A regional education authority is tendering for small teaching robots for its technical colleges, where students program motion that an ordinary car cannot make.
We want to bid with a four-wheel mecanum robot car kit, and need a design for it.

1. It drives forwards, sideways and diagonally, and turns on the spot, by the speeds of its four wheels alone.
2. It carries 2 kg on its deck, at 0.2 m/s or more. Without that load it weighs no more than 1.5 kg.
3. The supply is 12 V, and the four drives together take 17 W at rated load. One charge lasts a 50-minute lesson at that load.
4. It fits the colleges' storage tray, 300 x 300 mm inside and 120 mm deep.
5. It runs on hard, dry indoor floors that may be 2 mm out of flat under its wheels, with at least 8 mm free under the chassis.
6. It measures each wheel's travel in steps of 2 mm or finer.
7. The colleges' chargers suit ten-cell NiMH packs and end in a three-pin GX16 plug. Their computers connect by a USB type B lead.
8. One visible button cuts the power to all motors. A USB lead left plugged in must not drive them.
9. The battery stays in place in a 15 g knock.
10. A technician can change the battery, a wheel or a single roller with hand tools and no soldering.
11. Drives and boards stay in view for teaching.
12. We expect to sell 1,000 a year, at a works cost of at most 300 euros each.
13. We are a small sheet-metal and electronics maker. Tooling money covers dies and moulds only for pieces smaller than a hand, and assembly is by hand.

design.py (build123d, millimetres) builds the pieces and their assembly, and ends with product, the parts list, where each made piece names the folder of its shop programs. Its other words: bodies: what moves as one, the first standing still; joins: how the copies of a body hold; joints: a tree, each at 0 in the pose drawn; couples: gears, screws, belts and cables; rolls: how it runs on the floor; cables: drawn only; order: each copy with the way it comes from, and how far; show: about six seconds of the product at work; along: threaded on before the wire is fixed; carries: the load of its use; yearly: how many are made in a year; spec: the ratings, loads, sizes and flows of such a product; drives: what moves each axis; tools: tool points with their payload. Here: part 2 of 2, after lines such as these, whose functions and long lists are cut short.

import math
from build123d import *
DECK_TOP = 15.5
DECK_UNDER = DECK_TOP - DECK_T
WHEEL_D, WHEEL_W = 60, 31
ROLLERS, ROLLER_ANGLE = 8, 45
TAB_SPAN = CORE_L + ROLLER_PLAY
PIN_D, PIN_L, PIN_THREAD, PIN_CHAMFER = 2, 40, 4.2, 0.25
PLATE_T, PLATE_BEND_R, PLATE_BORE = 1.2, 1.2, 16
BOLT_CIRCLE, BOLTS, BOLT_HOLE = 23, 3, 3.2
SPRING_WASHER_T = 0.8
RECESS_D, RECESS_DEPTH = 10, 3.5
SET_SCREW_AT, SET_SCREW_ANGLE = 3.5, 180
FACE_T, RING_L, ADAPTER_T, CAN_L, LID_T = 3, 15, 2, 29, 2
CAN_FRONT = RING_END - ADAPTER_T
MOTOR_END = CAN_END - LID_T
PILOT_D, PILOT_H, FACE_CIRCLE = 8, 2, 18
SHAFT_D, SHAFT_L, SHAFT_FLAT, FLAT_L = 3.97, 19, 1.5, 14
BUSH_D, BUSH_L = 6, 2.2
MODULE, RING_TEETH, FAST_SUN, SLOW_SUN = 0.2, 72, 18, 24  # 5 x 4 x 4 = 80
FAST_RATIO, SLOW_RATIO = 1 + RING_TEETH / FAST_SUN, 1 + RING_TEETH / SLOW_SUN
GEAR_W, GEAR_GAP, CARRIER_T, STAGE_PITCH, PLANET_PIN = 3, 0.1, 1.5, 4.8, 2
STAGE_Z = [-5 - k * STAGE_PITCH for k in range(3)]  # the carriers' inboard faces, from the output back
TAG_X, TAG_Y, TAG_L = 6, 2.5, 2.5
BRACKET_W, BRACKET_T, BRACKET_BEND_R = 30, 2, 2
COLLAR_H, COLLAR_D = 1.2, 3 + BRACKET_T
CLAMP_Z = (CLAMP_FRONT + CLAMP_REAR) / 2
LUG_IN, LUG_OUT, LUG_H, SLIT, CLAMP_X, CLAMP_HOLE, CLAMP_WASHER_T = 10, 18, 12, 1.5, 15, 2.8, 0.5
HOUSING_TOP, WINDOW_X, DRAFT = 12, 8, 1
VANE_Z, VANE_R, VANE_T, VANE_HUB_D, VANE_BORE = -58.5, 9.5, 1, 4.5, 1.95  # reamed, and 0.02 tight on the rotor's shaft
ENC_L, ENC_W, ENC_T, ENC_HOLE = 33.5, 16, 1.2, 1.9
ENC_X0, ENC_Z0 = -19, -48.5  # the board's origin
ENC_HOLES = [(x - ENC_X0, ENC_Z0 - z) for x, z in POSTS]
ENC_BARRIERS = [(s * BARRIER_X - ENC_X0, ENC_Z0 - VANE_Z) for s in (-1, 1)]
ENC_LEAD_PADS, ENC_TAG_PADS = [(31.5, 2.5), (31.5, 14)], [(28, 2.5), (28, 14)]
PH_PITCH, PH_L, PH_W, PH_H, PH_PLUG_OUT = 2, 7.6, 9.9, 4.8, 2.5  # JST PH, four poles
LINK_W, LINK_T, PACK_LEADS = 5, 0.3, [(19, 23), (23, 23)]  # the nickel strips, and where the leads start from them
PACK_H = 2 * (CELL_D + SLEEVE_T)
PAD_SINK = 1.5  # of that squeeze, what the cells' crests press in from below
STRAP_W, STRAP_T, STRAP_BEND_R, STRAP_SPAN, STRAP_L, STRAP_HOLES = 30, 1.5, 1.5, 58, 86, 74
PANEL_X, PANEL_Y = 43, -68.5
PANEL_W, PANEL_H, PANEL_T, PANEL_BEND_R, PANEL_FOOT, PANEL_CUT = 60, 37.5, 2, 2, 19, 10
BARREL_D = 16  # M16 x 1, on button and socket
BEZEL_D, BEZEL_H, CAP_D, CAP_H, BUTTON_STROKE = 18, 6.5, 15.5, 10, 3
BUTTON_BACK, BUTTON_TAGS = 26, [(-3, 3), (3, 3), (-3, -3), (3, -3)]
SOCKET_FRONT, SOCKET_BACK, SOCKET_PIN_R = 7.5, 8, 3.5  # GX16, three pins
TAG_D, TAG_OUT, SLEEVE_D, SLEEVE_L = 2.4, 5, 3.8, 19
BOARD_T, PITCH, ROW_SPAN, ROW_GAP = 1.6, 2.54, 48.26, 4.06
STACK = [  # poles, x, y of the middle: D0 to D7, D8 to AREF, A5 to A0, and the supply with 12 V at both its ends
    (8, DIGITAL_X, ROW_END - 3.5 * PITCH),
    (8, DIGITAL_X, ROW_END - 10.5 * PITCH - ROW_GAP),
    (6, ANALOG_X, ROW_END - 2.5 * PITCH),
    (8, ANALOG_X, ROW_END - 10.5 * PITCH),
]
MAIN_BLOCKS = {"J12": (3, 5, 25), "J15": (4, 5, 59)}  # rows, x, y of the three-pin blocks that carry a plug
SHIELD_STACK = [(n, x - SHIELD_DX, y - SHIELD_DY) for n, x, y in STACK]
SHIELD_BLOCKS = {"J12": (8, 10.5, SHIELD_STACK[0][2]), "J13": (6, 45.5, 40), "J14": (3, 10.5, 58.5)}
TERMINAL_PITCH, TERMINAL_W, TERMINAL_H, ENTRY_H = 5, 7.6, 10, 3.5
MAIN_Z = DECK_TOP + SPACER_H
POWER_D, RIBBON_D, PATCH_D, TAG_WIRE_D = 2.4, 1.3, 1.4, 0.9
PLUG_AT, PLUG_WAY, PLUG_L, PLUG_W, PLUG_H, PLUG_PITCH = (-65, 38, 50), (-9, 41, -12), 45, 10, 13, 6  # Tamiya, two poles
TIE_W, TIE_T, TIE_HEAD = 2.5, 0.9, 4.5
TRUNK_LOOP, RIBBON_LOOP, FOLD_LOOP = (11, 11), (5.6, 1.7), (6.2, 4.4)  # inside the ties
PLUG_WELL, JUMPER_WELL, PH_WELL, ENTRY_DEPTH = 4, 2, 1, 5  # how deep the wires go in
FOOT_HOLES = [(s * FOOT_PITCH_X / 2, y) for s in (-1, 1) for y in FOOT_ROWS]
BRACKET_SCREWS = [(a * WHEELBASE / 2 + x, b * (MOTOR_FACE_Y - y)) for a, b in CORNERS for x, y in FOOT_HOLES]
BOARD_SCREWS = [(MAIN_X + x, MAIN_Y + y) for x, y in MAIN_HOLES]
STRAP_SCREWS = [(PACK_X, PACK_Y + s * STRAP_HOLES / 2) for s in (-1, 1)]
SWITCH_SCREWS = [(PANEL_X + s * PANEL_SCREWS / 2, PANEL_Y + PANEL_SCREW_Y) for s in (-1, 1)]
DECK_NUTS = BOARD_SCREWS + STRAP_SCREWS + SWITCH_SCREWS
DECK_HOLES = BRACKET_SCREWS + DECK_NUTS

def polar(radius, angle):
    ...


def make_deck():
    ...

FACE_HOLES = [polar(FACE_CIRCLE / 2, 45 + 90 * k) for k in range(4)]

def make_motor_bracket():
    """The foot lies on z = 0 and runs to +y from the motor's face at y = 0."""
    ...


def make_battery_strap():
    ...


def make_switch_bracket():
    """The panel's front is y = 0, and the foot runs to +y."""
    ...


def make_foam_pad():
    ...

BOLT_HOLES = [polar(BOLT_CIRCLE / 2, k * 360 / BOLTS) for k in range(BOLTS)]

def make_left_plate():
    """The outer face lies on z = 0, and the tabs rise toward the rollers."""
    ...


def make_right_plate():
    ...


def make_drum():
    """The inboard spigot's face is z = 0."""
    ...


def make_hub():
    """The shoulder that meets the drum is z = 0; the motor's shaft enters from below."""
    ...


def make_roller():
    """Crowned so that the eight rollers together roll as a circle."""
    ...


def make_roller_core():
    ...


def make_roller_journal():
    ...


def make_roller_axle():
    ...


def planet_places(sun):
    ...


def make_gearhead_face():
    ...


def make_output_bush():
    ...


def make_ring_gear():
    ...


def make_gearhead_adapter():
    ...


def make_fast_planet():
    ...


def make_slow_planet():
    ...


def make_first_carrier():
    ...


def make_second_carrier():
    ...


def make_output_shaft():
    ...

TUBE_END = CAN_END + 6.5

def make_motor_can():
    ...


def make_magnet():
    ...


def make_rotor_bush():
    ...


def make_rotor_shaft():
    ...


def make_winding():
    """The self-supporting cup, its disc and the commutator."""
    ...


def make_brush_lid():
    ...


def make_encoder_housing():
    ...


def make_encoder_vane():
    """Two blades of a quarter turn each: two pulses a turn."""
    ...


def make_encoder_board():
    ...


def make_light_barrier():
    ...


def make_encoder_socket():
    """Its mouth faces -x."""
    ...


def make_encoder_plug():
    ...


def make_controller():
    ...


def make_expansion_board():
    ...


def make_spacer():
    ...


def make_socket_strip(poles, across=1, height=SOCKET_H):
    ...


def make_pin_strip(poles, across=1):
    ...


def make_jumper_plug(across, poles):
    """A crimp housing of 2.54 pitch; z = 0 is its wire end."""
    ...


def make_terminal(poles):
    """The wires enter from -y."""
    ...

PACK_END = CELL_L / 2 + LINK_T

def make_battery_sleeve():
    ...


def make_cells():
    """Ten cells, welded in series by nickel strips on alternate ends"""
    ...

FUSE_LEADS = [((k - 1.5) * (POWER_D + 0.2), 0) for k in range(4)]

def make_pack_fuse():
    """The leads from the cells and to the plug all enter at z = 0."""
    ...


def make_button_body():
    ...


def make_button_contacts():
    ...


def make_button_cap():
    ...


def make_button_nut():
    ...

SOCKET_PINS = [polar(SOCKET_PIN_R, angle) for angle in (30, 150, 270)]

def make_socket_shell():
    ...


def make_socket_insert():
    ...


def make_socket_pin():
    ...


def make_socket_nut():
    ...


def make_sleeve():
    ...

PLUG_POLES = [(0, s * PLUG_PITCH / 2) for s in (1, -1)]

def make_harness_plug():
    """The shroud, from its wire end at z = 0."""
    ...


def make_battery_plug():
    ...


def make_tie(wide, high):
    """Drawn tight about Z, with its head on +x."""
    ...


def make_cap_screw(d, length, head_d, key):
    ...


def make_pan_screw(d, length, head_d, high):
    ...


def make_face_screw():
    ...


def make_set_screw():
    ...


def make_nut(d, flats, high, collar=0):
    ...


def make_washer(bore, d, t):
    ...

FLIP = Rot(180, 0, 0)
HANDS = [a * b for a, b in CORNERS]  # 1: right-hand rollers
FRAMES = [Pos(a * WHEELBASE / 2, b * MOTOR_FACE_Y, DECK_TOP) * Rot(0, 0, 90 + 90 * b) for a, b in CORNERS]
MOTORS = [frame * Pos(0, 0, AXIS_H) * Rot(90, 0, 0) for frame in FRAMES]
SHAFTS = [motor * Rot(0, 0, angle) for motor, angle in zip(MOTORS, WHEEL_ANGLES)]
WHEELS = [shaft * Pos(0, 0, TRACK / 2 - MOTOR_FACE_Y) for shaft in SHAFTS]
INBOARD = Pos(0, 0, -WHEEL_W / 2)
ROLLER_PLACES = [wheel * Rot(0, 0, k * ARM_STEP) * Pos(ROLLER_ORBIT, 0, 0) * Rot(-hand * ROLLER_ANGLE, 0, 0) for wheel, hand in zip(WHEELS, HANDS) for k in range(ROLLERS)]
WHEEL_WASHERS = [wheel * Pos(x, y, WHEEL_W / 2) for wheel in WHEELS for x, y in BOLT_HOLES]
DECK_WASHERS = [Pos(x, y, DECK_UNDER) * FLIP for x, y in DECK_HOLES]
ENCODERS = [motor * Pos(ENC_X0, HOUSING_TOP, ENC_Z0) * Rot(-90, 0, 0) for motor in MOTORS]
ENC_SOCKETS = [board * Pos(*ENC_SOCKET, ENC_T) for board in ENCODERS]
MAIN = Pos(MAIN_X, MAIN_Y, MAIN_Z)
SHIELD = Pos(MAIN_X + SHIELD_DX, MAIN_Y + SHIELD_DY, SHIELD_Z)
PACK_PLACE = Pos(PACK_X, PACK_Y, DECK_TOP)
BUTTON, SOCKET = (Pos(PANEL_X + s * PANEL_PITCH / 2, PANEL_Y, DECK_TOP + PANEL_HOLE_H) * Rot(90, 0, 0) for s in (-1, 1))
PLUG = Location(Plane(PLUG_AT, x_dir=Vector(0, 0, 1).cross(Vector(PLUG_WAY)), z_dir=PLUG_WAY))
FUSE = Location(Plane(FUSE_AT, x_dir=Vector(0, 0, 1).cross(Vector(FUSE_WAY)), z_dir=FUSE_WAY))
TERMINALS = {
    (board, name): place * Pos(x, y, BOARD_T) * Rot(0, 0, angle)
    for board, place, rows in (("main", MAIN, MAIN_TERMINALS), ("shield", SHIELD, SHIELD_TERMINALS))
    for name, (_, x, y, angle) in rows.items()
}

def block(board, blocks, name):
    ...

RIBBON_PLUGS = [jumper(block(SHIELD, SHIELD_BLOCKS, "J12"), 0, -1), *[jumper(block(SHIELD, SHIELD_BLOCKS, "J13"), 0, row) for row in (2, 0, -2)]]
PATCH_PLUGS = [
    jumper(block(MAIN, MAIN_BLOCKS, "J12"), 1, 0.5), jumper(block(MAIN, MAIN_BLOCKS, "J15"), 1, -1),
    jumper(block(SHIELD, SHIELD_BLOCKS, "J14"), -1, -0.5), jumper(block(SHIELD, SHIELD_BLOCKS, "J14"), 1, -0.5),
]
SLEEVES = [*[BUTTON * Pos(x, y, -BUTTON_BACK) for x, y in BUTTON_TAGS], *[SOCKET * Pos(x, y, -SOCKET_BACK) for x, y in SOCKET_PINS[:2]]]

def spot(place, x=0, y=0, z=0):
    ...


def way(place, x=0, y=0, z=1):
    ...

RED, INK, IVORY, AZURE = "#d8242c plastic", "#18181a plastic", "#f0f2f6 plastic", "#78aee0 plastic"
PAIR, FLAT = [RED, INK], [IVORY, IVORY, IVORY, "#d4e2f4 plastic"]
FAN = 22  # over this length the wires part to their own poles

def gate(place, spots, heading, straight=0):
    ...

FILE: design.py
def into(leaving):
    """The same gate, passed the other way."""
    spots, heading, straight = leaving
    return [p + heading * straight for p in spots], -heading, straight


def span(d, start, points, end, turns):
    """Each wire's points between two gates."""
    (starts, leave, straight), (stops, enter, _) = start, end
    starts = [p + leave * straight for p in starts]
    first, last = (sum(spots, Vector()) / len(spots) for spots in (starts, stops))
    line = Spline(first, *points, last, tangents=(leave, enter), tangent_scalars=(1, 1))
    count = max(math.ceil(line.length / (2 * d + 0.5)), 5 * turns)
    steps = [k / count for k in range(count + 1)]
    across, frames = starts[-1] - starts[0], []
    for t in steps:
        along = line % t
        across = (across - along * across.dot(along)).normalized()
        frames.append((line @ t, across, along.cross(across)))
    goal = stops[-1] - stops[0]
    twist = math.degrees(math.atan2(goal.dot(frames[-1][2]), goal.dot(frames[-1][1]))) + 360 * turns
    wires = []
    for k, (begin, stop) in enumerate(zip(starts, stops)):
        offsets = [polar((k - (len(starts) - 1) / 2) * d, twist * t) for t in steps]
        wire = [at + u * x + v * y for (at, u, v), (x, y) in zip(frames, offsets)]
        fans = [[(1 + math.cos(math.pi * min(1, s * max(1, line.length / FAN)))) / 2 for s in (t, 1 - t)] for t in steps]
        wires.append([p + (begin - wire[0]) * a + (stop - wire[-1]) * b for p, (a, b) in zip(wire, fans)])
    return wires


def cable(d, colour, path, turn=30):
    """Keeps a point wherever the wire has turned or run on far enough."""
    kept = path[:1]
    for (p, heading), (following, next_heading) in zip(path[1:], path[2:]):
        if next_heading.get_angle(kept[-1][1]) > turn or (following - kept[-1][0]).length > 12 * d or heading in (next_heading, kept[-1][1]):
            kept.append((p, heading))
    return {"d": d, "finish": colour, "through": [["chassis", [round(v, 2) for v in p], [round(v, 3) for v in heading]] for p, heading in [*kept, path[-1]]]}


def lay(d, colours, route, turns=0):
    """The cables of a run, from its gates and the points (x, y, z) between them."""
    gates = [k for k, item in enumerate(route) if isinstance(item[0], list)]
    paths = [[(p, route[0][1])] * bool(route[0][2]) for p in route[0][0]]
    for a, b in zip(gates, gates[1:]):
        for path, wire in zip(paths, span(d, route[a], route[a + 1:b], route[b], turns)):
            path += zip(wire, [route[a][1], *[(q - p).normalized() for p, q in zip(wire, wire[2:])], route[b][1]])
    for path, p in zip(paths, route[-1][0]):
        path += [(p + route[-1][1] * route[-1][2], route[-1][1])] * bool(route[-1][2])
    return [cable(d, colour, path, 0 if turns else 30) for colour, path in zip(colours, paths)]


def tie(at, along, across):
    along, across = Vector(along).normalized(), Vector(across)
    return Location(Plane(at, x_dir=across - along * across.dot(along), z_dir=along))


TRUNK_TIES = [tie((76, 3, 64), (-1, 0, 0), (0, 0, 1)), tie((25, 0, 63), (-20, 0, -1), (0, 0, 1)), tie((-28, 4, 57), (-20, 3, -1), (0, 0, 1)), tie((-60, 16, 56), (-5, 9, -2), (0, 0, 1))]
TRUNK_HEADS = [-55, 0, 10, 0]
RIBBON_TIES = [
    tie((35, -28, 53), (-20, -5, 9), (0, -1, -1)), tie((-3, -39, 71), (-20, -4, 8), (0, -1, -1)),
    tie((-113, -30, 58), (20, -6, 5), (0, -2, -1)), tie((-72, -44, 74), (20, -5, 9), (0, -2, -1)),
]
FOLD_TIES = [tie((45, 14, 75), (-1, 0, 0), (0, 0, 1)), tie((-64, 16, 86), (8, -6, 3), (-3, -4, 0)), tie((-26, -15, 87), (7, -6, -3), (-3, -4, 0))]


def trunk(angle, first, last, side=1):
    """A pair's gates in the trunk's ties: at an angle from the top, or in the middle."""
    ring = (TRUNK_LOOP[0] - POWER_D) / 2 - 0.1
    spots = [(0, s * POWER_D / 2) if angle is None else polar(ring, angle + s * math.degrees(math.asin(POWER_D / 2 / ring))) for s in (-side, side)]
    return [gate(place, [(x, y, -TIE_W) for x, y in spots], (0, 0, 1), 2 * TIE_W) for place in TRUNK_TIES[first:last + 1]]


def tied(place, layer=0, side=1):
    return gate(place, [(side * (k - 1.5) * RIBBON_D, layer * RIBBON_D, -TIE_W) for k in range(4)], (0, 0, 1), 2 * TIE_W)


def at_terminal(key, poles):
    spots = [((k - (len(poles) - 1) / 2) * TERMINAL_PITCH, ENTRY_DEPTH - TERMINAL_W / 2, ENTRY_H) for k, used in enumerate(poles) if used]
    return gate(TERMINALS[key], spots, (0, -1, 0), ENTRY_DEPTH + 1)


def at_tags(place, tags, back):
    return gate(place, [(x, y, -back - TAG_OUT) for x, y in tags], (0, 0, -1), SLEEVE_L - TAG_OUT)


def at_harness_plug(side):
    return gate(PLUG, [(side * POWER_D / 2, y, PLUG_WELL) for _, y in PLUG_POLES], (0, 0, -1), PLUG_WELL + 1)


def at_fuse(leads):
    return gate(FUSE, [(x, y, PLUG_WELL) for x, y in leads], (0, 0, -1), PLUG_WELL + 1)


def at_pads(corner, heading):
    return gate(ENCODERS[corner], [(x, y, ENC_T) for x, y in ENC_LEAD_PADS], heading)


def at_encoder(corner):
    return gate(ENC_SOCKETS[corner], [(PH_WELL - PH_L / 2 - PH_PLUG_OUT, (k - 1.5) * PH_PITCH, PH_H / 2) for k in range(4)], (-1, 0, 0), PH_WELL + 0.5)


def at_jumper(place, poles):
    return gate(place, [(column * PITCH, row * PITCH, JUMPER_WELL) for column, row in poles], (0, 0, -1), JUMPER_WELL + 1)


def at_port(k, row=0.5):
    """5 V, ground and the two channels; the digital ports have their signal pins toward -x."""
    signal = 1 if k else -1
    return at_jumper(RIBBON_PLUGS[k], [(0, -row), (-signal, -row), (signal, -row), (signal, row)])


def at_patch(k):
    return at_jumper(PATCH_PLUGS[k], [(0, -0.5), (0, 0.5)])


def motor_wires(motor):
    """The two thin wires from the encoder board's underside, round through the housing's window to the motor's tags."""
    runs = []
    for (x, y), side, colour, heading, points in zip(ENC_TAG_PADS, (1, -1), (AZURE, IVORY), ((3, -1, 0), (3, -1, -2)), TAG_LOOPS):
        start = gate(motor, [(ENC_X0 + x, HOUSING_TOP, ENC_Z0 - y)], heading)
        end = gate(motor, [(TAG_X + 0.9, side * TAG_Y, MOTOR_END - TAG_L / 2)], (-1, 0, 0))
        line = Spline(start[0][0], *[spot(motor, *p) for p in points], end[0][0], tangents=(start[1], end[1]), tangent_scalars=(1, 1))
        runs.append(cable(TAG_WIRE_D, colour, [(line @ (k / 16), line % (k / 16)) for k in range(17)]))
    return runs


TAG_LOOPS = [[(17.5, 9.5, -51), (21, 4.5, -52), (16.5, 1, -53)], [(17, 9, -65), (25, 3, -61), (20, -2, -53)]]
RUNS = {
    "pack to fuse": (POWER_D, PAIR, [
        gate(PACK_PLACE, [(x, -PACK_END, z) for x, z in PACK_LEADS], (0, -1, 0), 1), (50, 10, 40), (39, 11, 48), (34, 20, 57), (41, 28, 66), into(at_fuse(FUSE_LEADS[2:])),
    ]),
    "fuse to plug": (POWER_D, PAIR, [
        at_fuse(FUSE_LEADS[:2]), (46, 19, 66), (39, 9, 66), *trunk(72, 1, 3),
        (-58, 42, 47), (-63, 60, 32), (-65, 82, 19), (-73, 88, 28), into(gate(PLUG, [(x, y, PLUG_L - PLUG_WELL) for x, y in PLUG_POLES], (0, 0, 1), PLUG_WELL + 1)),
    ]),
    "charging socket to plug": (POWER_D, PAIR, [
        at_tags(SOCKET, SOCKET_PINS[1::-1], SOCKET_BACK), (63, -29, 35), (77, -15, 31), (87, -2, 36), (92, 4, 48), (90, 4, 59), *trunk(None, 0, 3, -1), into(at_harness_plug(1)),
    ]),
    "button to plug": (POWER_D, PAIR, [
        at_tags(BUTTON, BUTTON_TAGS[3::-2], BUTTON_BACK), (41, -11, 44), (56, -9, 47), (79, -9, 41), (88, -2, 54), *trunk(216, 0, 3, -1), into(at_harness_plug(-1)),
    ]),
    "button to controller": (POWER_D, PAIR, [
        at_tags(BUTTON, BUTTON_TAGS[2::-2], BUTTON_BACK), (31, -8, 43), (40, -1, 51), (60, 6, 49), (83, 14, 42), (90, 11, 50), *trunk(144, 0, 2),
        (-42, 16, 47), (-39, 32, 36), (-27, 29, 28), into(at_terminal(("main", "J1"), (1, 1))),
    ]),
    "front right motor": (POWER_D, PAIR, [
        at_pads(0, (1, 0, 1)), (118, -18, 51), (116, -7, 57), (97, -1, 63), *trunk(288, 0, 3, -1),
        (-77, 33, 56), (-91, 48, 58), (-93, 55, 48), (-83, 51, 38), (-66, 35, 39), (-47, 22, 41), into(at_terminal(("shield", "J1"), (0, 0, 1, 1))),
    ]),
    "front left motor": (POWER_D, PAIR, [
        at_pads(1, (-1, 0, 3)), (92, 25, 55), (100, 16, 64), (95, 5, 68), *trunk(0, 0, 3, -1),
        (-75, 35, 59), (-85, 51, 61), (-88, 60, 51), (-81, 54, 36), (-63, 37, 34), (-40, 22, 38), into(at_terminal(("shield", "J1"), (1, 1, 0, 0))),
    ]),
    "rear left motor": (POWER_D, PAIR, [
        at_pads(2, (-1, 0, 1)), (-93, 28, 53), (-79, 31, 49), (-68, 31, 34), (-57, 24, 27), into(at_terminal(("main", "J2"), (0, 0, 1, 1))),
    ]),
    "rear right motor": (POWER_D, PAIR, [
        at_pads(3, (1, 0, 1)), (-78, -20, 50), (-69, -8, 49), (-64, 7, 42), (-59, 26, 35), (-52, 27, 30), into(at_terminal(("main", "J2"), (1, 1, 0, 0))),
    ]),
    "front right encoder": (RIBBON_D, FLAT, [
        at_encoder(0), (58, -25, 45), tied(RIBBON_TIES[0], 0, -1), tied(RIBBON_TIES[1], 0, -1), (-24, -42, 76), (-44, -34, 74), into(at_port(0, -0.5)),
    ]),
    "front left encoder": (RIBBON_D, FLAT, [
        at_encoder(1), (126, 20, 48), (122, 14, 57), (104, 13, 66), (75, 20, 74), tied(FOLD_TIES[0], 1, -1), (24, 21, 74), (17, 16, 74), (21, 9, 75),
        into(tied(FOLD_TIES[0], 0, -1)), (68, 17, 68), (72, 14, 71), (66, 6, 75), tied(FOLD_TIES[0], -1, -1), (24, 3, 77), (4, -6, 71), (-12, -16, 66), into(at_port(1)),
    ]),
    "rear left encoder": (RIBBON_D, FLAT, [
        at_encoder(2), (-71, 21, 52), (-78, 23, 65), (-78, 23, 83), tied(FOLD_TIES[1], 1), tied(FOLD_TIES[2], 1), (-14, -25, 87), (-11, -27, 79), (-18, -21, 76),
        into(tied(FOLD_TIES[2])), into(tied(FOLD_TIES[1])), (-76, 25, 87), (-79, 27, 78), (-72, 22, 76), tied(FOLD_TIES[1], -1), tied(FOLD_TIES[2], -1), (-19, -23, 73), into(at_port(2)),
    ]),
    "rear right encoder": (RIBBON_D, FLAT, [
        at_encoder(3), (-126, -24, 49), (-123, -27, 56), tied(RIBBON_TIES[2], 0, -1), tied(RIBBON_TIES[3], 0, -1), (-48, -49, 85), (-28, -48, 88), (-18, -38, 78), into(at_port(3, -0.5)),
    ]),
    "front right PWM and direction": (PATCH_D, PAIR, [
        at_patch(0), (-65, -51, 55), (-69, -41, 65), (-79, -31, 68), (-79, -20, 84), (-66, -16, 86), (-56, -10, 74), into(at_patch(2)),
    ], 7),
    "front left PWM and direction": (PATCH_D, PAIR, [
        at_patch(1), (-65, -21, 63), (-59, -16, 73), (-46, -13, 81), (-32, -9, 75), (-35, -4, 67), (-48, -4, 63), into(at_patch(3)),
    ], 6),
}

if __name__ == "__main__":
    bracket, left_plate, right_plate, drum, hub = make_motor_bracket(), make_left_plate(), make_right_plate(), make_drum(), make_hub()
    roller, core, journal, axle, axle_nut = make_roller(), make_roller_core(), make_roller_journal(), make_roller_axle(), make_nut(2, 4, 1.6, 0.6)
    wheel_screw, spring_washer, wheel_nut = make_cap_screw(3, 35, 5.5, 2.5), make_washer(3.1, 5.6, SPRING_WASHER_T), make_nut(3, 5.5, 2.4)
    hub_screw, hub_washer, set_screw = make_cap_screw(4, 16, 7, 3), make_washer(4.3, 9, 0.8), make_set_screw()
    face, output_bush, ring, adapter, output_shaft = make_gearhead_face(), make_output_bush(), make_ring_gear(), make_gearhead_adapter(), make_output_shaft()
    fast_planet, slow_planet, first_carrier, second_carrier = make_fast_planet(), make_slow_planet(), make_first_carrier(), make_second_carrier()
    can, magnet, rotor_bush, rotor_shaft, winding, lid = make_motor_can(), make_magnet(), make_rotor_bush(), make_rotor_shaft(), make_winding(), make_brush_lid()
    housing, vane, encoder_board, barrier = make_encoder_housing(), make_encoder_vane(), make_encoder_board(), make_light_barrier()
    encoder_socket, encoder_plug, clamp_washer = make_encoder_socket(), make_encoder_plug(), make_washer(2.7, 6, CLAMP_WASHER_T)
    face_screw, clamp_screw, clamp_nut, encoder_screw = make_face_screw(), make_pan_screw(2.5, 16, 5, 2.1), make_nut(2.5, 5, 2, 0.75), make_pan_screw(1.7, 5, 3.2, 1.4)
    foot_screw, board_screw, deck_screw, deck_nut = make_pan_screw(3, 6, 5.6, 2.4), make_pan_screw(3, 14, 5.6, 2.4), make_pan_screw(3, 8, 5.6, 2.4), make_nut(3, 5.5, 2.4)
    spacer, sleeve, socket_pin = make_spacer(), make_sleeve(), make_socket_pin()
    sockets, pins = {n: make_socket_strip(n) for n in (6, 8)}, {n: make_pin_strip(n) for n in (6, 8)}
    blocks, terminals = {n: make_pin_strip(n, 3) for n in (3, 4, 6, 8)}, {n: make_terminal(n) for n in (2, 4)}
    ribbon_plug, patch_plug = make_jumper_plug(3, 2), make_jumper_plug(1, 2)
    trunk_tie, ribbon_tie, fold_tie = make_tie(*TRUNK_LOOP), make_tie(*RIBBON_LOOP), make_tie(*FOLD_LOOP)
    ends = (Location(), FLIP)

    assembly = Compound(children=[
        Pos(0, 0, DECK_UNDER) * make_deck(),  # Deck-1
        *[frame * bracket for frame in FRAMES],  # Motor bracket
        *[Pos(x, y, DECK_UNDER - SPRING_WASHER_T) * FLIP * foot_screw for x, y in BRACKET_SCREWS],  # Foot screw
        *[motor * Pos(x, y, BRACKET_T) * face_screw for motor in MOTORS for x, y in FACE_HOLES],  # Face screw
        *[motor * face for motor in MOTORS],  # Gearhead face
        *[motor * Pos(0, 0, z) * output_bush for motor in MOTORS for z in (-FACE_T, PILOT_H - BUSH_L)],  # Output bush
        *[motor * ring for motor in MOTORS],  # Ring gear
        *[motor * adapter for motor in MOTORS],  # Gearhead adapter
        *[shaft * output_shaft for shaft in SHAFTS],  # Output shaft
        *[shaft * second_carrier for shaft in SHAFTS],  # Second carrier
        *[shaft * first_carrier for shaft in SHAFTS],  # First carrier
        *[shaft * Pos(x, y, z - GEAR_GAP) * slow_planet for shaft in SHAFTS for z in STAGE_Z[:2] for x, y in planet_places(SLOW_SUN)],  # Slow planet
        *[shaft * Pos(x, y, STAGE_Z[2] - GEAR_GAP) * fast_planet for shaft in SHAFTS for x, y in planet_places(FAST_SUN)],  # Fast planet
        *[motor * can for motor in MOTORS],  # Motor can
        *[motor * magnet for motor in MOTORS],  # Magnet
        *[motor * Pos(0, 0, z) * rotor_bush for motor in MOTORS for z in (TUBE_END, CAN_FRONT + 1 - BUSH_L)],  # Rotor bush
        *[motor * rotor_shaft for motor in MOTORS],  # Rotor shaft
        *[motor * winding for motor in MOTORS],  # Rotor winding
        *[motor * lid for motor in MOTORS],  # Brush lid
        *[motor * Pos(0, 0, VANE_Z - VANE_T / 2) * vane for motor in MOTORS],  # Encoder vane
        *[motor * housing for motor in MOTORS],  # Encoder housing
        *[motor * Pos(CLAMP_X, LUG_H / 2, CLAMP_Z) * Rot(-90, 0, 0) * clamp_washer for motor in MOTORS],  # Clamp washer
        *[motor * Pos(CLAMP_X, LUG_H / 2 + CLAMP_WASHER_T, CLAMP_Z) * Rot(-90, 0, 0) * clamp_screw for motor in MOTORS],  # Clamp screw
        *[motor * Pos(CLAMP_X, -LUG_H / 2, CLAMP_Z) * Rot(90, 0, 90) * clamp_nut for motor in MOTORS],  # Clamp nut
        *[board * encoder_board for board in ENCODERS],  # Encoder board
        *[board * Pos(x, y) * barrier for board in ENCODERS for x, y in ENC_BARRIERS],  # Light barrier
        *[board * Pos(x, y, ENC_T) * encoder_screw for board in ENCODERS for x, y in ENC_HOLES],  # Encoder screw
        *[place * encoder_socket for place in ENC_SOCKETS],  # Encoder socket
        *[place * encoder_plug for place in ENC_SOCKETS],  # Encoder plug
        *[wheel * INBOARD * hub for wheel in WHEELS],  # Hub
        *[wheel * INBOARD * Rot(0, 0, SET_SCREW_ANGLE) * Pos(SHAFT_FLAT + 5, 0, -SET_SCREW_AT) * Rot(0, 90, 0) * set_screw for wheel in WHEELS],  # Set screw
        *[wheel * INBOARD * drum for wheel in WHEELS],  # Drum
        *[wheel * Pos(0, 0, WHEEL_W / 2 - RECESS_DEPTH) * hub_washer for wheel in WHEELS],  # Hub washer
        *[wheel * Pos(0, 0, WHEEL_W / 2 - RECESS_DEPTH + 0.8) * hub_screw for wheel in WHEELS],  # Hub screw
        *[wheel * end * INBOARD * left_plate for wheel, hand in zip(WHEELS, HANDS) if hand < 0 for end in ends],  # Left wheel plate
        *[wheel * end * INBOARD * right_plate for wheel, hand in zip(WHEELS, HANDS) if hand > 0 for end in ends],  # Right wheel plate
        *[place * spring_washer for place in WHEEL_WASHERS + DECK_WASHERS],  # Spring washer
        *[wheel * Pos(x, y, WHEEL_W / 2 + SPRING_WASHER_T) * wheel_screw for wheel in WHEELS for x, y in BOLT_HOLES],  # Wheel screw
        *[wheel * INBOARD * Pos(x, y) * FLIP * wheel_nut for wheel in WHEELS for x, y in BOLT_HOLES],  # Wheel nut
        *[place * roller for place in ROLLER_PLACES],  # Roller
        *[place * core for place in ROLLER_PLACES],  # Roller core
        *[place * axle for place in ROLLER_PLACES],  # Roller axle
        *[place * journal for place in ROLLER_PLACES],  # Roller journal
        *[place * end * Pos(0, 0, TAB_SPAN / 2 + PLATE_T) * Rot(0, 0, 90) * axle_nut for place in ROLLER_PLACES for end in ends],  # Axle nut
        *[Pos(x, y, DECK_TOP) * spacer for x, y in BOARD_SCREWS],  # Spacer
        MAIN * make_controller(),  # Controller-1
        *[Pos(x, y, MAIN_Z + BOARD_T) * board_screw for x, y in BOARD_SCREWS],  # Board screw
        *[MAIN * Pos(x, y, BOARD_T) * sockets[n] for n, x, y in STACK[:2]],  # Digital socket
        *[MAIN * Pos(x, y, BOARD_T) * sockets[n] for n, x, y in STACK[2:3]],  # Analog socket
        *[MAIN * Pos(x, y, BOARD_T) * sockets[n] for n, x, y in STACK[3:]],  # Power socket
        SHIELD * make_expansion_board(),  # Expansion board-1
        *[SHIELD * Pos(x, y) * FLIP * pins[n] for n, x, y in SHIELD_STACK[:2]],  # Digital header
        *[SHIELD * Pos(x, y) * FLIP * pins[n] for n, x, y in SHIELD_STACK[2:3]],  # Analog header
        *[SHIELD * Pos(x, y) * FLIP * pins[n] for n, x, y in SHIELD_STACK[3:]],  # Power header
        *[place * blocks[3] for place in (block(MAIN, MAIN_BLOCKS, "J12"), block(SHIELD, SHIELD_BLOCKS, "J14"))],  # Nine-pin header
        block(MAIN, MAIN_BLOCKS, "J15") * blocks[4],  # Twelve-pin header-1
        block(SHIELD, SHIELD_BLOCKS, "J13") * blocks[6],  # Analog port header-1
        block(SHIELD, SHIELD_BLOCKS, "J12") * blocks[8],  # Digital port header-1
        *[TERMINALS[key] * terminals[2] for key in (("main", "J1"), ("main", "J3"), ("shield", "J2"), ("shield", "J3"))],  # Supply terminal
        *[TERMINALS[key] * terminals[4] for key in (("main", "J2"), ("shield", "J1"))],  # Motor terminal
        *[place * ribbon_plug for place in RIBBON_PLUGS],  # Ribbon plug
        *[place * patch_plug for place in PATCH_PLUGS],  # Patch plug
        PACK_PLACE * make_battery_sleeve(),  # Battery pack-1
        PACK_PLACE * make_cells(),  # Cells-1
        FUSE * make_pack_fuse(),  # Pack fuse-1
        PACK_PLACE * Pos(0, 0, PACK_H - PAD_SINK) * make_foam_pad(),  # Foam pad-1
        PACK_PLACE * make_battery_strap(),  # Battery strap-1
        Pos(PANEL_X, PANEL_Y, DECK_TOP) * make_switch_bracket(),  # Switch bracket-1
        *[Pos(x, y, DECK_TOP + t) * deck_screw for places, t in ((STRAP_SCREWS, STRAP_T), (SWITCH_SCREWS, PANEL_T)) for x, y in places],  # Deck screw
        *[Pos(x, y, DECK_UNDER - SPRING_WASHER_T) * FLIP * deck_nut for x, y in DECK_NUTS],  # Deck nut
        BUTTON * make_button_body(),  # Button body-1
        BUTTON * make_button_contacts(),  # Button contacts-1
        BUTTON * make_button_cap(),  # Button cap-1
        BUTTON * Pos(0, 0, -PANEL_T) * FLIP * make_button_nut(),  # Button nut-1
        SOCKET * make_socket_shell(),  # Charging socket-1
        SOCKET * make_socket_insert(),  # Socket insert-1
        *[SOCKET * Pos(x, y) * socket_pin for x, y in SOCKET_PINS],  # Socket pin
        SOCKET * Pos(0, 0, -PANEL_T) * FLIP * make_socket_nut(),  # Socket nut-1
        *[place * sleeve for place in SLEEVES],  # Sleeve
        PLUG * make_harness_plug(),  # Harness plug-1
        PLUG * make_battery_plug(),  # Battery plug-1
        *[place * Rot(0, 0, head) * trunk_tie for place, head in zip(TRUNK_TIES, TRUNK_HEADS)],  # Harness tie
        *[place * ribbon_tie for place in RIBBON_TIES],  # Ribbon tie
        *[place * fold_tie for place in FOLD_TIES],  # Fold tie
    ])


def copies(name, first, count=1):
    return [f"{name}-{first + k}" for k in range(count)]


def each(name, corner, count=1):
    """The copies of a piece that belong to one of the four drives."""
    return copies(name, corner * count + 1, count)


def plates(corner):
    return each("Right wheel plate" if HANDS[corner] > 0 else "Left wheel plate", corner // 2, 2)


def washers_under(holes):
    return [f"Spring washer-{len(WHEEL_WASHERS) + DECK_HOLES.index(hole) + 1}" for hole in holes]


def put(names, toward, travel):
    return {"put": names if isinstance(names, list) else [names], "from": list(toward), "travel": travel}


def group(name, steps, toward, travel):
    return [{"group": name, "steps": steps}, put("@" + name, toward, travel)]


def thread(male, d, pitch, start, end):
    return {"male": male, "d": d, "pitch": pitch, "from": list(start), "to": list(end)}


def made(folder, material, finish, **more):
    return {"folder": folder, "material": material, "finish": finish, **more}


def bought(name, finish, grams, **more):
    return {"bought": name, "finish": finish, "grams": grams, **more}


NAMES = ["front right", "front left", "rear left", "rear right"]
BLUE, SILVER, BLACK, WHITE = "#0e8fb5 anodised aluminium", "aluminium", "black plastic", "#f4f4f0 plastic"
GEARMOTOR = "Namiki 22CL-3501PG coreless motor 12 V 4 W with planetary gearbox 80:1"
PACK = "NiMH battery pack 12 V 1800 mAh, 10 x AA, with a 70 C thermostat, on leads with a keyed plug"
PUSH = "latching push button switch 16 mm, 2 poles, 24 V 10 A"
GX16 = "GX16 panel socket, 3 pins, 5 A"
ABOVE, BELOW = (0, 0, 1), (0, 0, -1)
WHEEL_RPM, WHEEL_RATED, WHEEL_PEAK = 120, 0.24, 1.2  # with 12 V at the motor, as from a full pack; the bridges drop 0.5 V at most

bodies, joints, joins, couples, drives, order = {"chassis": []}, [], [], [], [], [{"put": ["Deck-1"]}]
wheel_steps = []
for c, name in enumerate(NAMES):
    n, motor, out = c + 1, MOTORS[c], way(MOTORS[c])
    slow, rollers = each("Slow planet", c, 6), range(c * ROLLERS + 1, (c + 1) * ROLLERS + 1)
    bodies[f"{name} wheel"] = [
        f"Output shaft-{n}", *slow[:3], f"Hub-{n}", f"Set screw-{n}", f"Drum-{n}", f"Hub washer-{n}", f"Hub screw-{n}", *plates(c),
        *each("Spring washer", c, BOLTS), *each("Wheel screw", c, BOLTS), *each("Wheel nut", c, BOLTS),
        *each("Roller axle", c, ROLLERS), *each("Roller journal", c, ROLLERS), *each("Axle nut", c, 2 * ROLLERS),
    ]
    bodies[f"{name} second carrier"] = [f"Second carrier-{n}", *slow[3:]]
    bodies[f"{name} first carrier"] = [f"First carrier-{n}", *each("Fast planet", c, 3)]
    bodies[f"{name} rotor"] = [f"Rotor shaft-{n}", f"Rotor winding-{n}", f"Encoder vane-{n}"]
    for part, z in (("wheel", 0), ("second carrier", STAGE_Z[1]), ("first carrier", STAGE_Z[2]), ("rotor", CAN_FRONT)):
        joints.append({"name": f"{name} {part}", "type": "hinge", "on": "chassis", "moves": f"{name} {part}", "at": list(spot(motor, z=z)), "axis": [0, 1, 0]})
    couples += [
        {"follows": f"{name} second carrier", "drive": f"{name} wheel", "ratio": SLOW_RATIO, "between": [f"Second carrier-{n}", slow[0]], "unit": True},
        {"follows": f"{name} first carrier", "drive": f"{name} second carrier", "ratio": SLOW_RATIO, "between": [f"First carrier-{n}", slow[3]], "unit": True},
        {"follows": f"{name} rotor", "drive": f"{name} first carrier", "ratio": FAST_RATIO, "between": [f"Rotor shaft-{n}", each("Fast planet", c, 3)[0]], "unit": True},
    ]
    drives.append({"joint": f"{name} wheel", "by": [f"Motor can-{n}", f"Rotor winding-{n}"], "rated": WHEEL_RATED, "peak": WHEEL_PEAK, "speed": WHEEL_RPM * 6})
    joins += [
        [f"Encoder vane-{n}", f"Rotor shaft-{n}", "press"], [f"Encoder housing-{n}", f"Motor can-{n}", "clamp"],
        [f"Encoder plug-{n}", f"Encoder socket-{n}", "press"],  # plugged, and held by its contacts and nibs
        *[[part, f"Encoder board-{n}", "solder"] for part in (f"Encoder socket-{n}", *each("Light barrier", c, 2))],
    ]

    # The drive: gearmotor, encoder and bracket
    gearmotor = [
        *[f"{part}-{n}" for part in ("Gearhead face", "Ring gear", "Gearhead adapter", "Output shaft", "Second carrier", "First carrier", "Motor can", "Magnet", "Rotor shaft", "Rotor winding", "Brush lid")],
        *each("Output bush", c, 2), *each("Rotor bush", c, 2), *slow, *each("Fast planet", c, 3),
    ]
    board = [{"put": [f"Encoder board-{n}"]}, put(each("Light barrier", c, 2), BELOW, 10), put(f"Encoder socket-{n}", ABOVE, 10)]
    order += group(f"{name} drive", [
        {"put": gearmotor}, put(f"Encoder vane-{n}", -out, 15), put(f"Encoder housing-{n}", -out, 30),
        *group(f"{name} clamp screw", [{"put": [f"Clamp screw-{n}"]}, put(f"Clamp washer-{n}", BELOW, 18)], ABOVE, 25), put(f"Clamp nut-{n}", BELOW, 10),
        *group(f"{name} encoder", board, ABOVE, 15), put(each("Encoder screw", c, 2), ABOVE, 10),
        put(f"Motor bracket-{n}", out, 50), put(each("Face screw", c, 4), out, 25),
    ], ABOVE, 40)
    order += [put(washers_under(BRACKET_SCREWS[4 * c:4 * c + 4]), BELOW, 5), put(each("Foot screw", c, 4), BELOW, 12)]

    # The wheel. The eight journals set the plates' angle to each other, so the three nuts that lock it come after them
    steps = [
        {"put": [f"Drum-{n}"]}, put(plates(c)[0], -out, 15), put(plates(c)[1], out, 15),
        put(each("Spring washer", c, BOLTS), out, 10), put(each("Wheel screw", c, BOLTS), out, 40),
    ]
    for k in rollers:
        place, nuts = ROLLER_PLACES[k - 1], copies("Axle nut", 2 * k - 1, 2)
        bodies[f"roller {k}"] = [f"Roller-{k}", f"Roller core-{k}"]
        joints.append({"name": f"roller {k}", "type": "hinge", "on": f"{name} wheel", "moves": f"roller {k}", "at": list(spot(place)), "axis": list(way(place))})
        joins.append([f"Roller-{k}", f"Roller core-{k}", "overmould"])
        roller = [{"put": [f"Roller core-{k}"]}, put(f"Roller-{k}", way(place), 32), put(f"Roller journal-{k}", way(place), 32)]
        # The first nut goes on while the axle is gripped by its shank, and is then the head that holds it against the second
        axle = [{"put": [f"Roller axle-{k}"]}, put(nuts[0], way(place), 8)]
        steps += [*group(f"roller {k}", roller, way(place, 1, 0, 0), 15), *group(f"axle {k}", axle, way(place), 40), put(nuts[1], -way(place), 8)]
    steps += [put(each("Wheel nut", c, BOLTS), -out, 10), put(f"Hub-{n}", -out, 25), put(f"Hub washer-{n}", out, 10), put(f"Hub screw-{n}", out, 22)]
    wheel_steps += [*group(f"{name} wheel", steps, out, 25), put(f"Set screw-{n}", way(WHEELS[c], *polar(1, SET_SCREW_ANGLE), 0), 30)]

# The button latches in and springs out by itself
bodies["button"] = ["Button cap-1"]
joints.append({"name": "power button", "type": "slide", "on": "chassis", "moves": "button", "at": list(spot(BUTTON, z=BEZEL_H)), "axis": [0, 1, 0], "range": [0, BUTTON_STROKE]})

ON_MAIN = [*copies("Digital socket", 1, 2), "Analog socket-1", "Power socket-1", "Nine-pin header-1", "Twelve-pin header-1", *copies("Supply terminal", 1, 2), "Motor terminal-1"]
ON_SHIELD = ["Nine-pin header-2", "Analog port header-1", "Digital port header-1", *copies("Supply terminal", 3, 2), "Motor terminal-2"]
UNDER_SHIELD = [*copies("Digital header", 1, 2), "Analog header-1", "Power header-1"]
joins += [
    *[[part, "Controller-1", "solder"] for part in ON_MAIN], *[[part, "Expansion board-1", "solder"] for part in ON_SHIELD + UNDER_SHIELD],
    # Headers and plugs are pushed on and held by their sprung contacts, and pull off by hand
    *[[header, socket, "press"] for header, socket in zip(UNDER_SHIELD, ON_MAIN)],
    *[[plug, header, "press"] for plug, header in zip(copies("Ribbon plug", 1, 4), ["Digital port header-1", *["Analog port header-1"] * 3])],
    *[[plug, header, "press"] for plug, header in zip(copies("Patch plug", 1, 4), ["Nine-pin header-1", "Twelve-pin header-1", *["Nine-pin header-2"] * 2])],
    # The sleeves are shrunk on over the soldered tags
    *[[sleeve, tag, "crimp"] for sleeve, tag in zip(copies("Sleeve", 1, 6), [*["Button contacts-1"] * 4, *copies("Socket pin", 1, 2)])],
    *[[pin, "Socket insert-1", "press"] for pin in copies("Socket pin", 1, 3)],
    ["Battery plug-1", "Harness plug-1", "press"],
    ["Foam pad-1", "Battery pack-1", "rests"],
]

order += [
    put(copies("Spacer", 1, 4), ABOVE, 10),
    *group("controller", [{"put": ["Controller-1"]}, put(ON_MAIN, ABOVE, 15)], ABOVE, 40),
    put(copies("Board screw", 1, 4), ABOVE, 25), put(washers_under(BOARD_SCREWS), BELOW, 8), put(copies("Deck nut", 1, 4), BELOW, 10),
    *group("expansion board", [{"put": ["Expansion board-1"]}, put(ON_SHIELD, ABOVE, 15), put(UNDER_SHIELD, BELOW, 15)], ABOVE, 25),
    *group("switch panel", [
        {"put": ["Switch bracket-1"]},
        put(["Button body-1", "Button contacts-1", "Button cap-1"], (0, -1, 0), 40), put("Button nut-1", (0, 1, 0), 35),
        put(["Charging socket-1", "Socket insert-1", *copies("Socket pin", 1, 3)], (0, -1, 0), 20), put("Socket nut-1", (0, 1, 0), 20),
        put(copies("Sleeve", 1, 6), (0, 1, 0), 10),
    ], ABOVE, 40),
    put(["Battery pack-1", "Cells-1"], ABOVE, 40), put("Foam pad-1", ABOVE, 10), put("Battery strap-1", ABOVE, 40),
    put(copies("Deck screw", 1, 4), ABOVE, 40), put(washers_under(STRAP_SCREWS + SWITCH_SCREWS), BELOW, 8), put(copies("Deck nut", 5, 4), BELOW, 10),
    *wheel_steps,
    *[put(plug, way(motor, -1, 0, 0), 12) for plug, motor in zip(copies("Encoder plug", 1, 4), MOTORS)],
    *[put(plug, ABOVE, 15) for plug in copies("Ribbon plug", 1, 4) + copies("Patch plug", 1, 4)],
    put("Pack fuse-1", ABOVE, 30),
    *group("battery plug", [{"put": ["Harness plug-1"]}, put("Battery plug-1", way(PLUG), 20)], ABOVE, 40),
    {"put": copies("Harness tie", 1, len(TRUNK_TIES)) + copies("Ribbon tie", 1, len(RIBBON_TIES)) + copies("Fold tie", 1, len(FOLD_TIES)), "in_place": "tied"},
]

product = {
    "name": "Four-wheel mecanum robot car kit",
    "yearly": 1000,
    "pieces": {
        "Deck": made("deck", "aluminium 5052-H32", BLUE),
        "Motor bracket": made("motor_bracket", "aluminium 5052-H32", "black paint", threads=[thread(False, 3, 0.5, (x, y, 0), (x, y, BRACKET_T + COLLAR_H)) for x, y in FOOT_HOLES]),
        "Battery strap": made("battery_strap", "aluminium 5052-H32", BLUE),
        "Switch bracket": made("switch_bracket", "aluminium 5052-H32", BLUE),
        "Foam pad": made("foam_pad", "foam", "#f4f4f0 foam"),
        "Left wheel plate": made("left_plate", "aluminium 5052-H32", SILVER),
        "Right wheel plate": made("right_plate", "aluminium 5052-H32", SILVER),
        "Drum": made("drum", "aluminium 6061-T6", SILVER),
        "Hub": made("hub", "aluminium 6061-T6", SILVER),
        "Roller": made("roller", "rubber NR", "black rubber"),
        "Roller core": made("roller_core", "brass C260", "nickel", set=True),
        "Roller journal": made("roller_journal", "stainless steel 304", "stainless steel"),
        "Roller axle": made(
            "roller_axle", "cold-heading steel C10C", "zinc steel",
            threads=[thread(True, 2, 0.4, (0, 0, s * PIN_L / 2), (0, 0, s * (PIN_L / 2 - PIN_THREAD))) for s in (-1, 1)],
        ),
        "Encoder housing": made("encoder_housing", "ABS", BLACK),
        "Encoder vane": made("encoder_vane", "acetal (POM)", BLACK),
        "Encoder board": made("encoder_board", "FR4", "#1e7a3a plastic"),
        "Controller": made("controller", "FR4", "#1e7a3a plastic"),
        "Expansion board": made("expansion_board", "FR4", "#1e7a3a plastic"),
        "Gearhead face": bought(GEARMOTOR, "zinc steel", 6, threads=[thread(False, 2, 0.4, (x, y, 0), (x, y, -FACE_T)) for x, y in FACE_HOLES]),
        "Output bush": bought(GEARMOTOR, "bronze", 0.3),
        "Ring gear": bought(GEARMOTOR, "blackened steel", 19),
        "Gearhead adapter": bought(GEARMOTOR, "#ecebdc plastic", 1),
        "Output shaft": bought(GEARMOTOR, "steel", 4),
        "Second carrier": bought(GEARMOTOR, "steel", 2.5),
        "First carrier": bought(GEARMOTOR, "steel", 2.5),
        "Slow planet": bought(GEARMOTOR, "steel", 0.3),
        "Fast planet": bought(GEARMOTOR, WHITE, 0.1),
        "Motor can": bought(GEARMOTOR, "nickel", 22),
        "Magnet": bought(GEARMOTOR, "dark grey paint", 21),
        "Rotor bush": bought(GEARMOTOR, "bronze", 0.2),
        "Rotor shaft": bought(GEARMOTOR, "steel", 1.4),
        "Rotor winding": bought(GEARMOTOR, "copper", 6),
        "Brush lid": bought(GEARMOTOR, BLACK, 1.2),
        "Light barrier": bought("slotted light barrier 5 V, 3 mm gap", BLACK, 0.1),
        "Encoder socket": bought("JST PH side-entry header, 4 poles", WHITE, 0.3),
        "Encoder plug": bought("JST PH plug, 4 poles", WHITE, 0.2),
        "Digital socket": bought("socket strip 1 x 8, 2.54 mm, 3 A", BLACK, 0.7),
        "Analog socket": bought("socket strip 1 x 6, 2.54 mm, 3 A", BLACK, 0.5),
        "Power socket": bought("socket strip 1 x 8, 2.54 mm, 3 A", BLACK, 0.7),
        "Digital header": bought("pin header 1 x 8, 2.54 mm, 3 A", BLACK, 0.5),
        "Analog header": bought("pin header 1 x 6, 2.54 mm, 3 A", BLACK, 0.4),
        "Power header": bought("pin header 1 x 8, 2.54 mm, 3 A", BLACK, 0.5),
        "Nine-pin header": bought("pin header 3 x 3, 2.54 mm", BLACK, 0.5),
        "Twelve-pin header": bought("pin header 3 x 4, 2.54 mm", BLACK, 0.7),
        "Analog port header": bought("pin header 3 x 6, 2.54 mm", BLACK, 1),
        "Digital port header": bought("pin header 3 x 8, 2.54 mm", BLACK, 1.4),
        "Supply terminal": bought("screw terminal block, 2 poles, 5 mm, 10 A", "#7cc862 plastic", 1.6, inside="zinc steel"),
        "Motor terminal": bought("screw terminal block, 4 poles, 5 mm, 10 A", "#7cc862 plastic", 3.2, inside="zinc steel"),
        "Ribbon plug": bought("crimp plug 3 x 2, 2.54 mm", BLACK, 0.6),
        "Patch plug": bought("crimp plug 1 x 2, 2.54 mm", BLACK, 0.3),
        "Battery pack": bought(PACK, "#b2dc3c plastic", 13),
        "Pack fuse": bought("resettable fuse 30 V, holds 4.2 A, trips at 8.4 A, in a heat-shrink sleeve", "#b2dc3c plastic", 2),
        "Cells": bought(PACK, "nickel", 260),
        "Button body": bought(PUSH, BLACK, 4, threads=[thread(True, BARREL_D, 1, (0, 0, 0), (0, 0, -12))]),
        "Button contacts": bought(PUSH, "#1f78c8 plastic", 2),
        "Button cap": bought(PUSH, "#d8302c plastic", 1),
        "Button nut": bought("ribbed panel nut M16 x 1", BLACK, 1, threads=[thread(False, BARREL_D, 1, (0, 0, 0), (0, 0, 8))]),
        "Charging socket": bought(GX16, "nickel", 7, threads=[thread(True, BARREL_D, 1, (0, 0, 0), (0, 0, -SOCKET_BACK))]),
        "Socket insert": bought(GX16, BLACK, 1.5),
        "Socket pin": bought(GX16, "nickel", 0.6),
        "Socket nut": bought("hexagon panel nut M16 x 1", "nickel", 2.5, threads=[thread(False, BARREL_D, 1, (0, 0, 0), (0, 0, 3))]),
        "Sleeve": bought("heat-shrink sleeve 4.8 x 19", "black rubber", 0.15),
        "Harness plug": bought("Tamiya socket, 2 poles, keyed, 15 A", "#f0eed8 plastic", 3),
        "Battery plug": bought("Tamiya plug, 2 poles, keyed, 15 A", "#f0eed8 plastic", 3),
        "Harness tie": bought("cable tie 2.5 x 100", WHITE, 0.2, flexible=True),
        "Ribbon tie": bought("cable tie 2.5 x 60", WHITE, 0.15, flexible=True),
        "Fold tie": bought("cable tie 2.5 x 80", WHITE, 0.15, flexible=True),
        "Spacer": bought("nylon spacer 5 x 3.2 x 6", WHITE, 0.1),
        "Spring washer": bought("DIN 7980 spring washer M3", "stainless steel", 0.1),
        "Wheel screw": {"bought": "ISO4762 M3x35", "finish": "stainless steel"},
        "Wheel nut": {"bought": "ISO4032 M3", "finish": "stainless steel"},
        "Hub screw": {"bought": "ISO4762 M4x16", "finish": "stainless steel"},  # set in threadlocker
        "Hub washer": {"bought": "ISO7089 M4"},
        "Set screw": {"bought": "ISO4026 M3x5", "finish": "blackened steel"},  # set in threadlocker
        "Axle nut": {"bought": "ISO10511 M2"},
        "Face screw": {"bought": "ISO10642 M2x5", "finish": "blackened steel"},  # set in threadlocker
        "Foot screw": {"bought": "ISO7045 M3x6"},
        "Board screw": {"bought": "ISO7045 M3x14"},
        "Deck screw": {"bought": "ISO7045 M3x8"},
        "Deck nut": {"bought": "ISO4032 M3"},
        "Clamp screw": {"bought": "ISO7045 M2.5x16", "finish": "brass"},
        "Clamp washer": {"bought": "ISO7089 M2.5", "finish": "brass"},
        "Clamp nut": {"bought": "ISO10511 M2.5", "finish": "brass"},
        "Encoder screw": {"bought": "TAPPING 1.7x5"},
    },
    "bodies": bodies,
    "joins": joins,
    "joints": joints,
    "couples": couples,
    "drives": drives,
    "tools": [{"on": "Deck-1", "at": [0, 0, DECK_TOP], "payload_kg": 2}],
    "carries": [{"on": ["Deck-1"], "newtons": 20}],
    "rolls": {"along": [1, 0, 0], "wheels": [[f"{name} wheel", *each("Roller", c, ROLLERS)] for c, name in enumerate(NAMES)]},
    # Rails: 12 V from the pack, 1.7 A at rated load and 7.4 A with all four motors at their stall current of 1.8 A. It passes the pack's fuse
    #   (holds 4.2 A, trips at 8.4 A), its plug (15 A), both poles of the button (10 A), leads of 0.75 mm2 and the controller's terminal (10 A).
    #   There it parts to a resettable fuse for each bridge (24 V, holds 2 A, trips at 4 A, against 3.6 A at stall), each with a 16 V suppressor behind it.
    #   The front bridge's branch goes up on two 12 V and two ground stacking pins (6 A each way). The charging socket lies on the pack's side of the button.
    #   5 V, 0.15 A from the controller's 25 V regulator, which either branch feeds, and 3.3 V, 0.05 A from that.
    #   5 V, 0.1 A for the expansion board's logic from its own 25 V regulator, or through a diode from the controller's while the button is off,
    #   and 3.3 V, 0.05 A from that for the radio socket.
    #   Servo ports: 5 A from the user's own supply on the controller's second terminal, or a little from its 5 V through a diode.
    # Rear motors: the controller's MOSFET bridge (2 A a channel, drops 0.5 V at most) on D9, D8 and D10, D7, by a red and black pair each.
    # Front motors: the expansion board's MOSFET bridge, of the same type, by a pair each; two twisted patch leads bring it D11, D12 and D3, D2.
    #   Each pair ends on its encoder board, where a resettable fuse (holds 0.5 A, trips at 1 A) cuts a jammed motor off within seconds;
    #   two thin wires go on from there to the motor's tags.
    # Encoders: a flat lead of four wires each (5 V, ground, A, B) to D4 and D5, A5 and A4, A3 and A2, A1 and A0.
    #   The controller's analog and I2C ports share these pins, and serve when an encoder is unplugged.
    # Stop: the red button cuts the pack from both boards; USB and the barrel jack feed only their logic. There are no brakes or fans.
    "cables": [*[wire for run in RUNS.values() for wire in lay(*run)], *[wire for motor in MOTORS for wire in motor_wires(motor)]],
    "order": order,
    "show": [
        {"move": {"power button": BUTTON_STROKE}, "seconds": 0.5},
        {"move": {"roll": 300}, "seconds": 1.5},
        {"move": {"roll": -200}, "seconds": 2.5},
        {"move": {"roll": 0}, "seconds": 1},
        {"move": {"power button": 0}, "seconds": 0.5},
    ],
    "spec": {"grams": 1500, "volts": 12, "watts": 17},
}
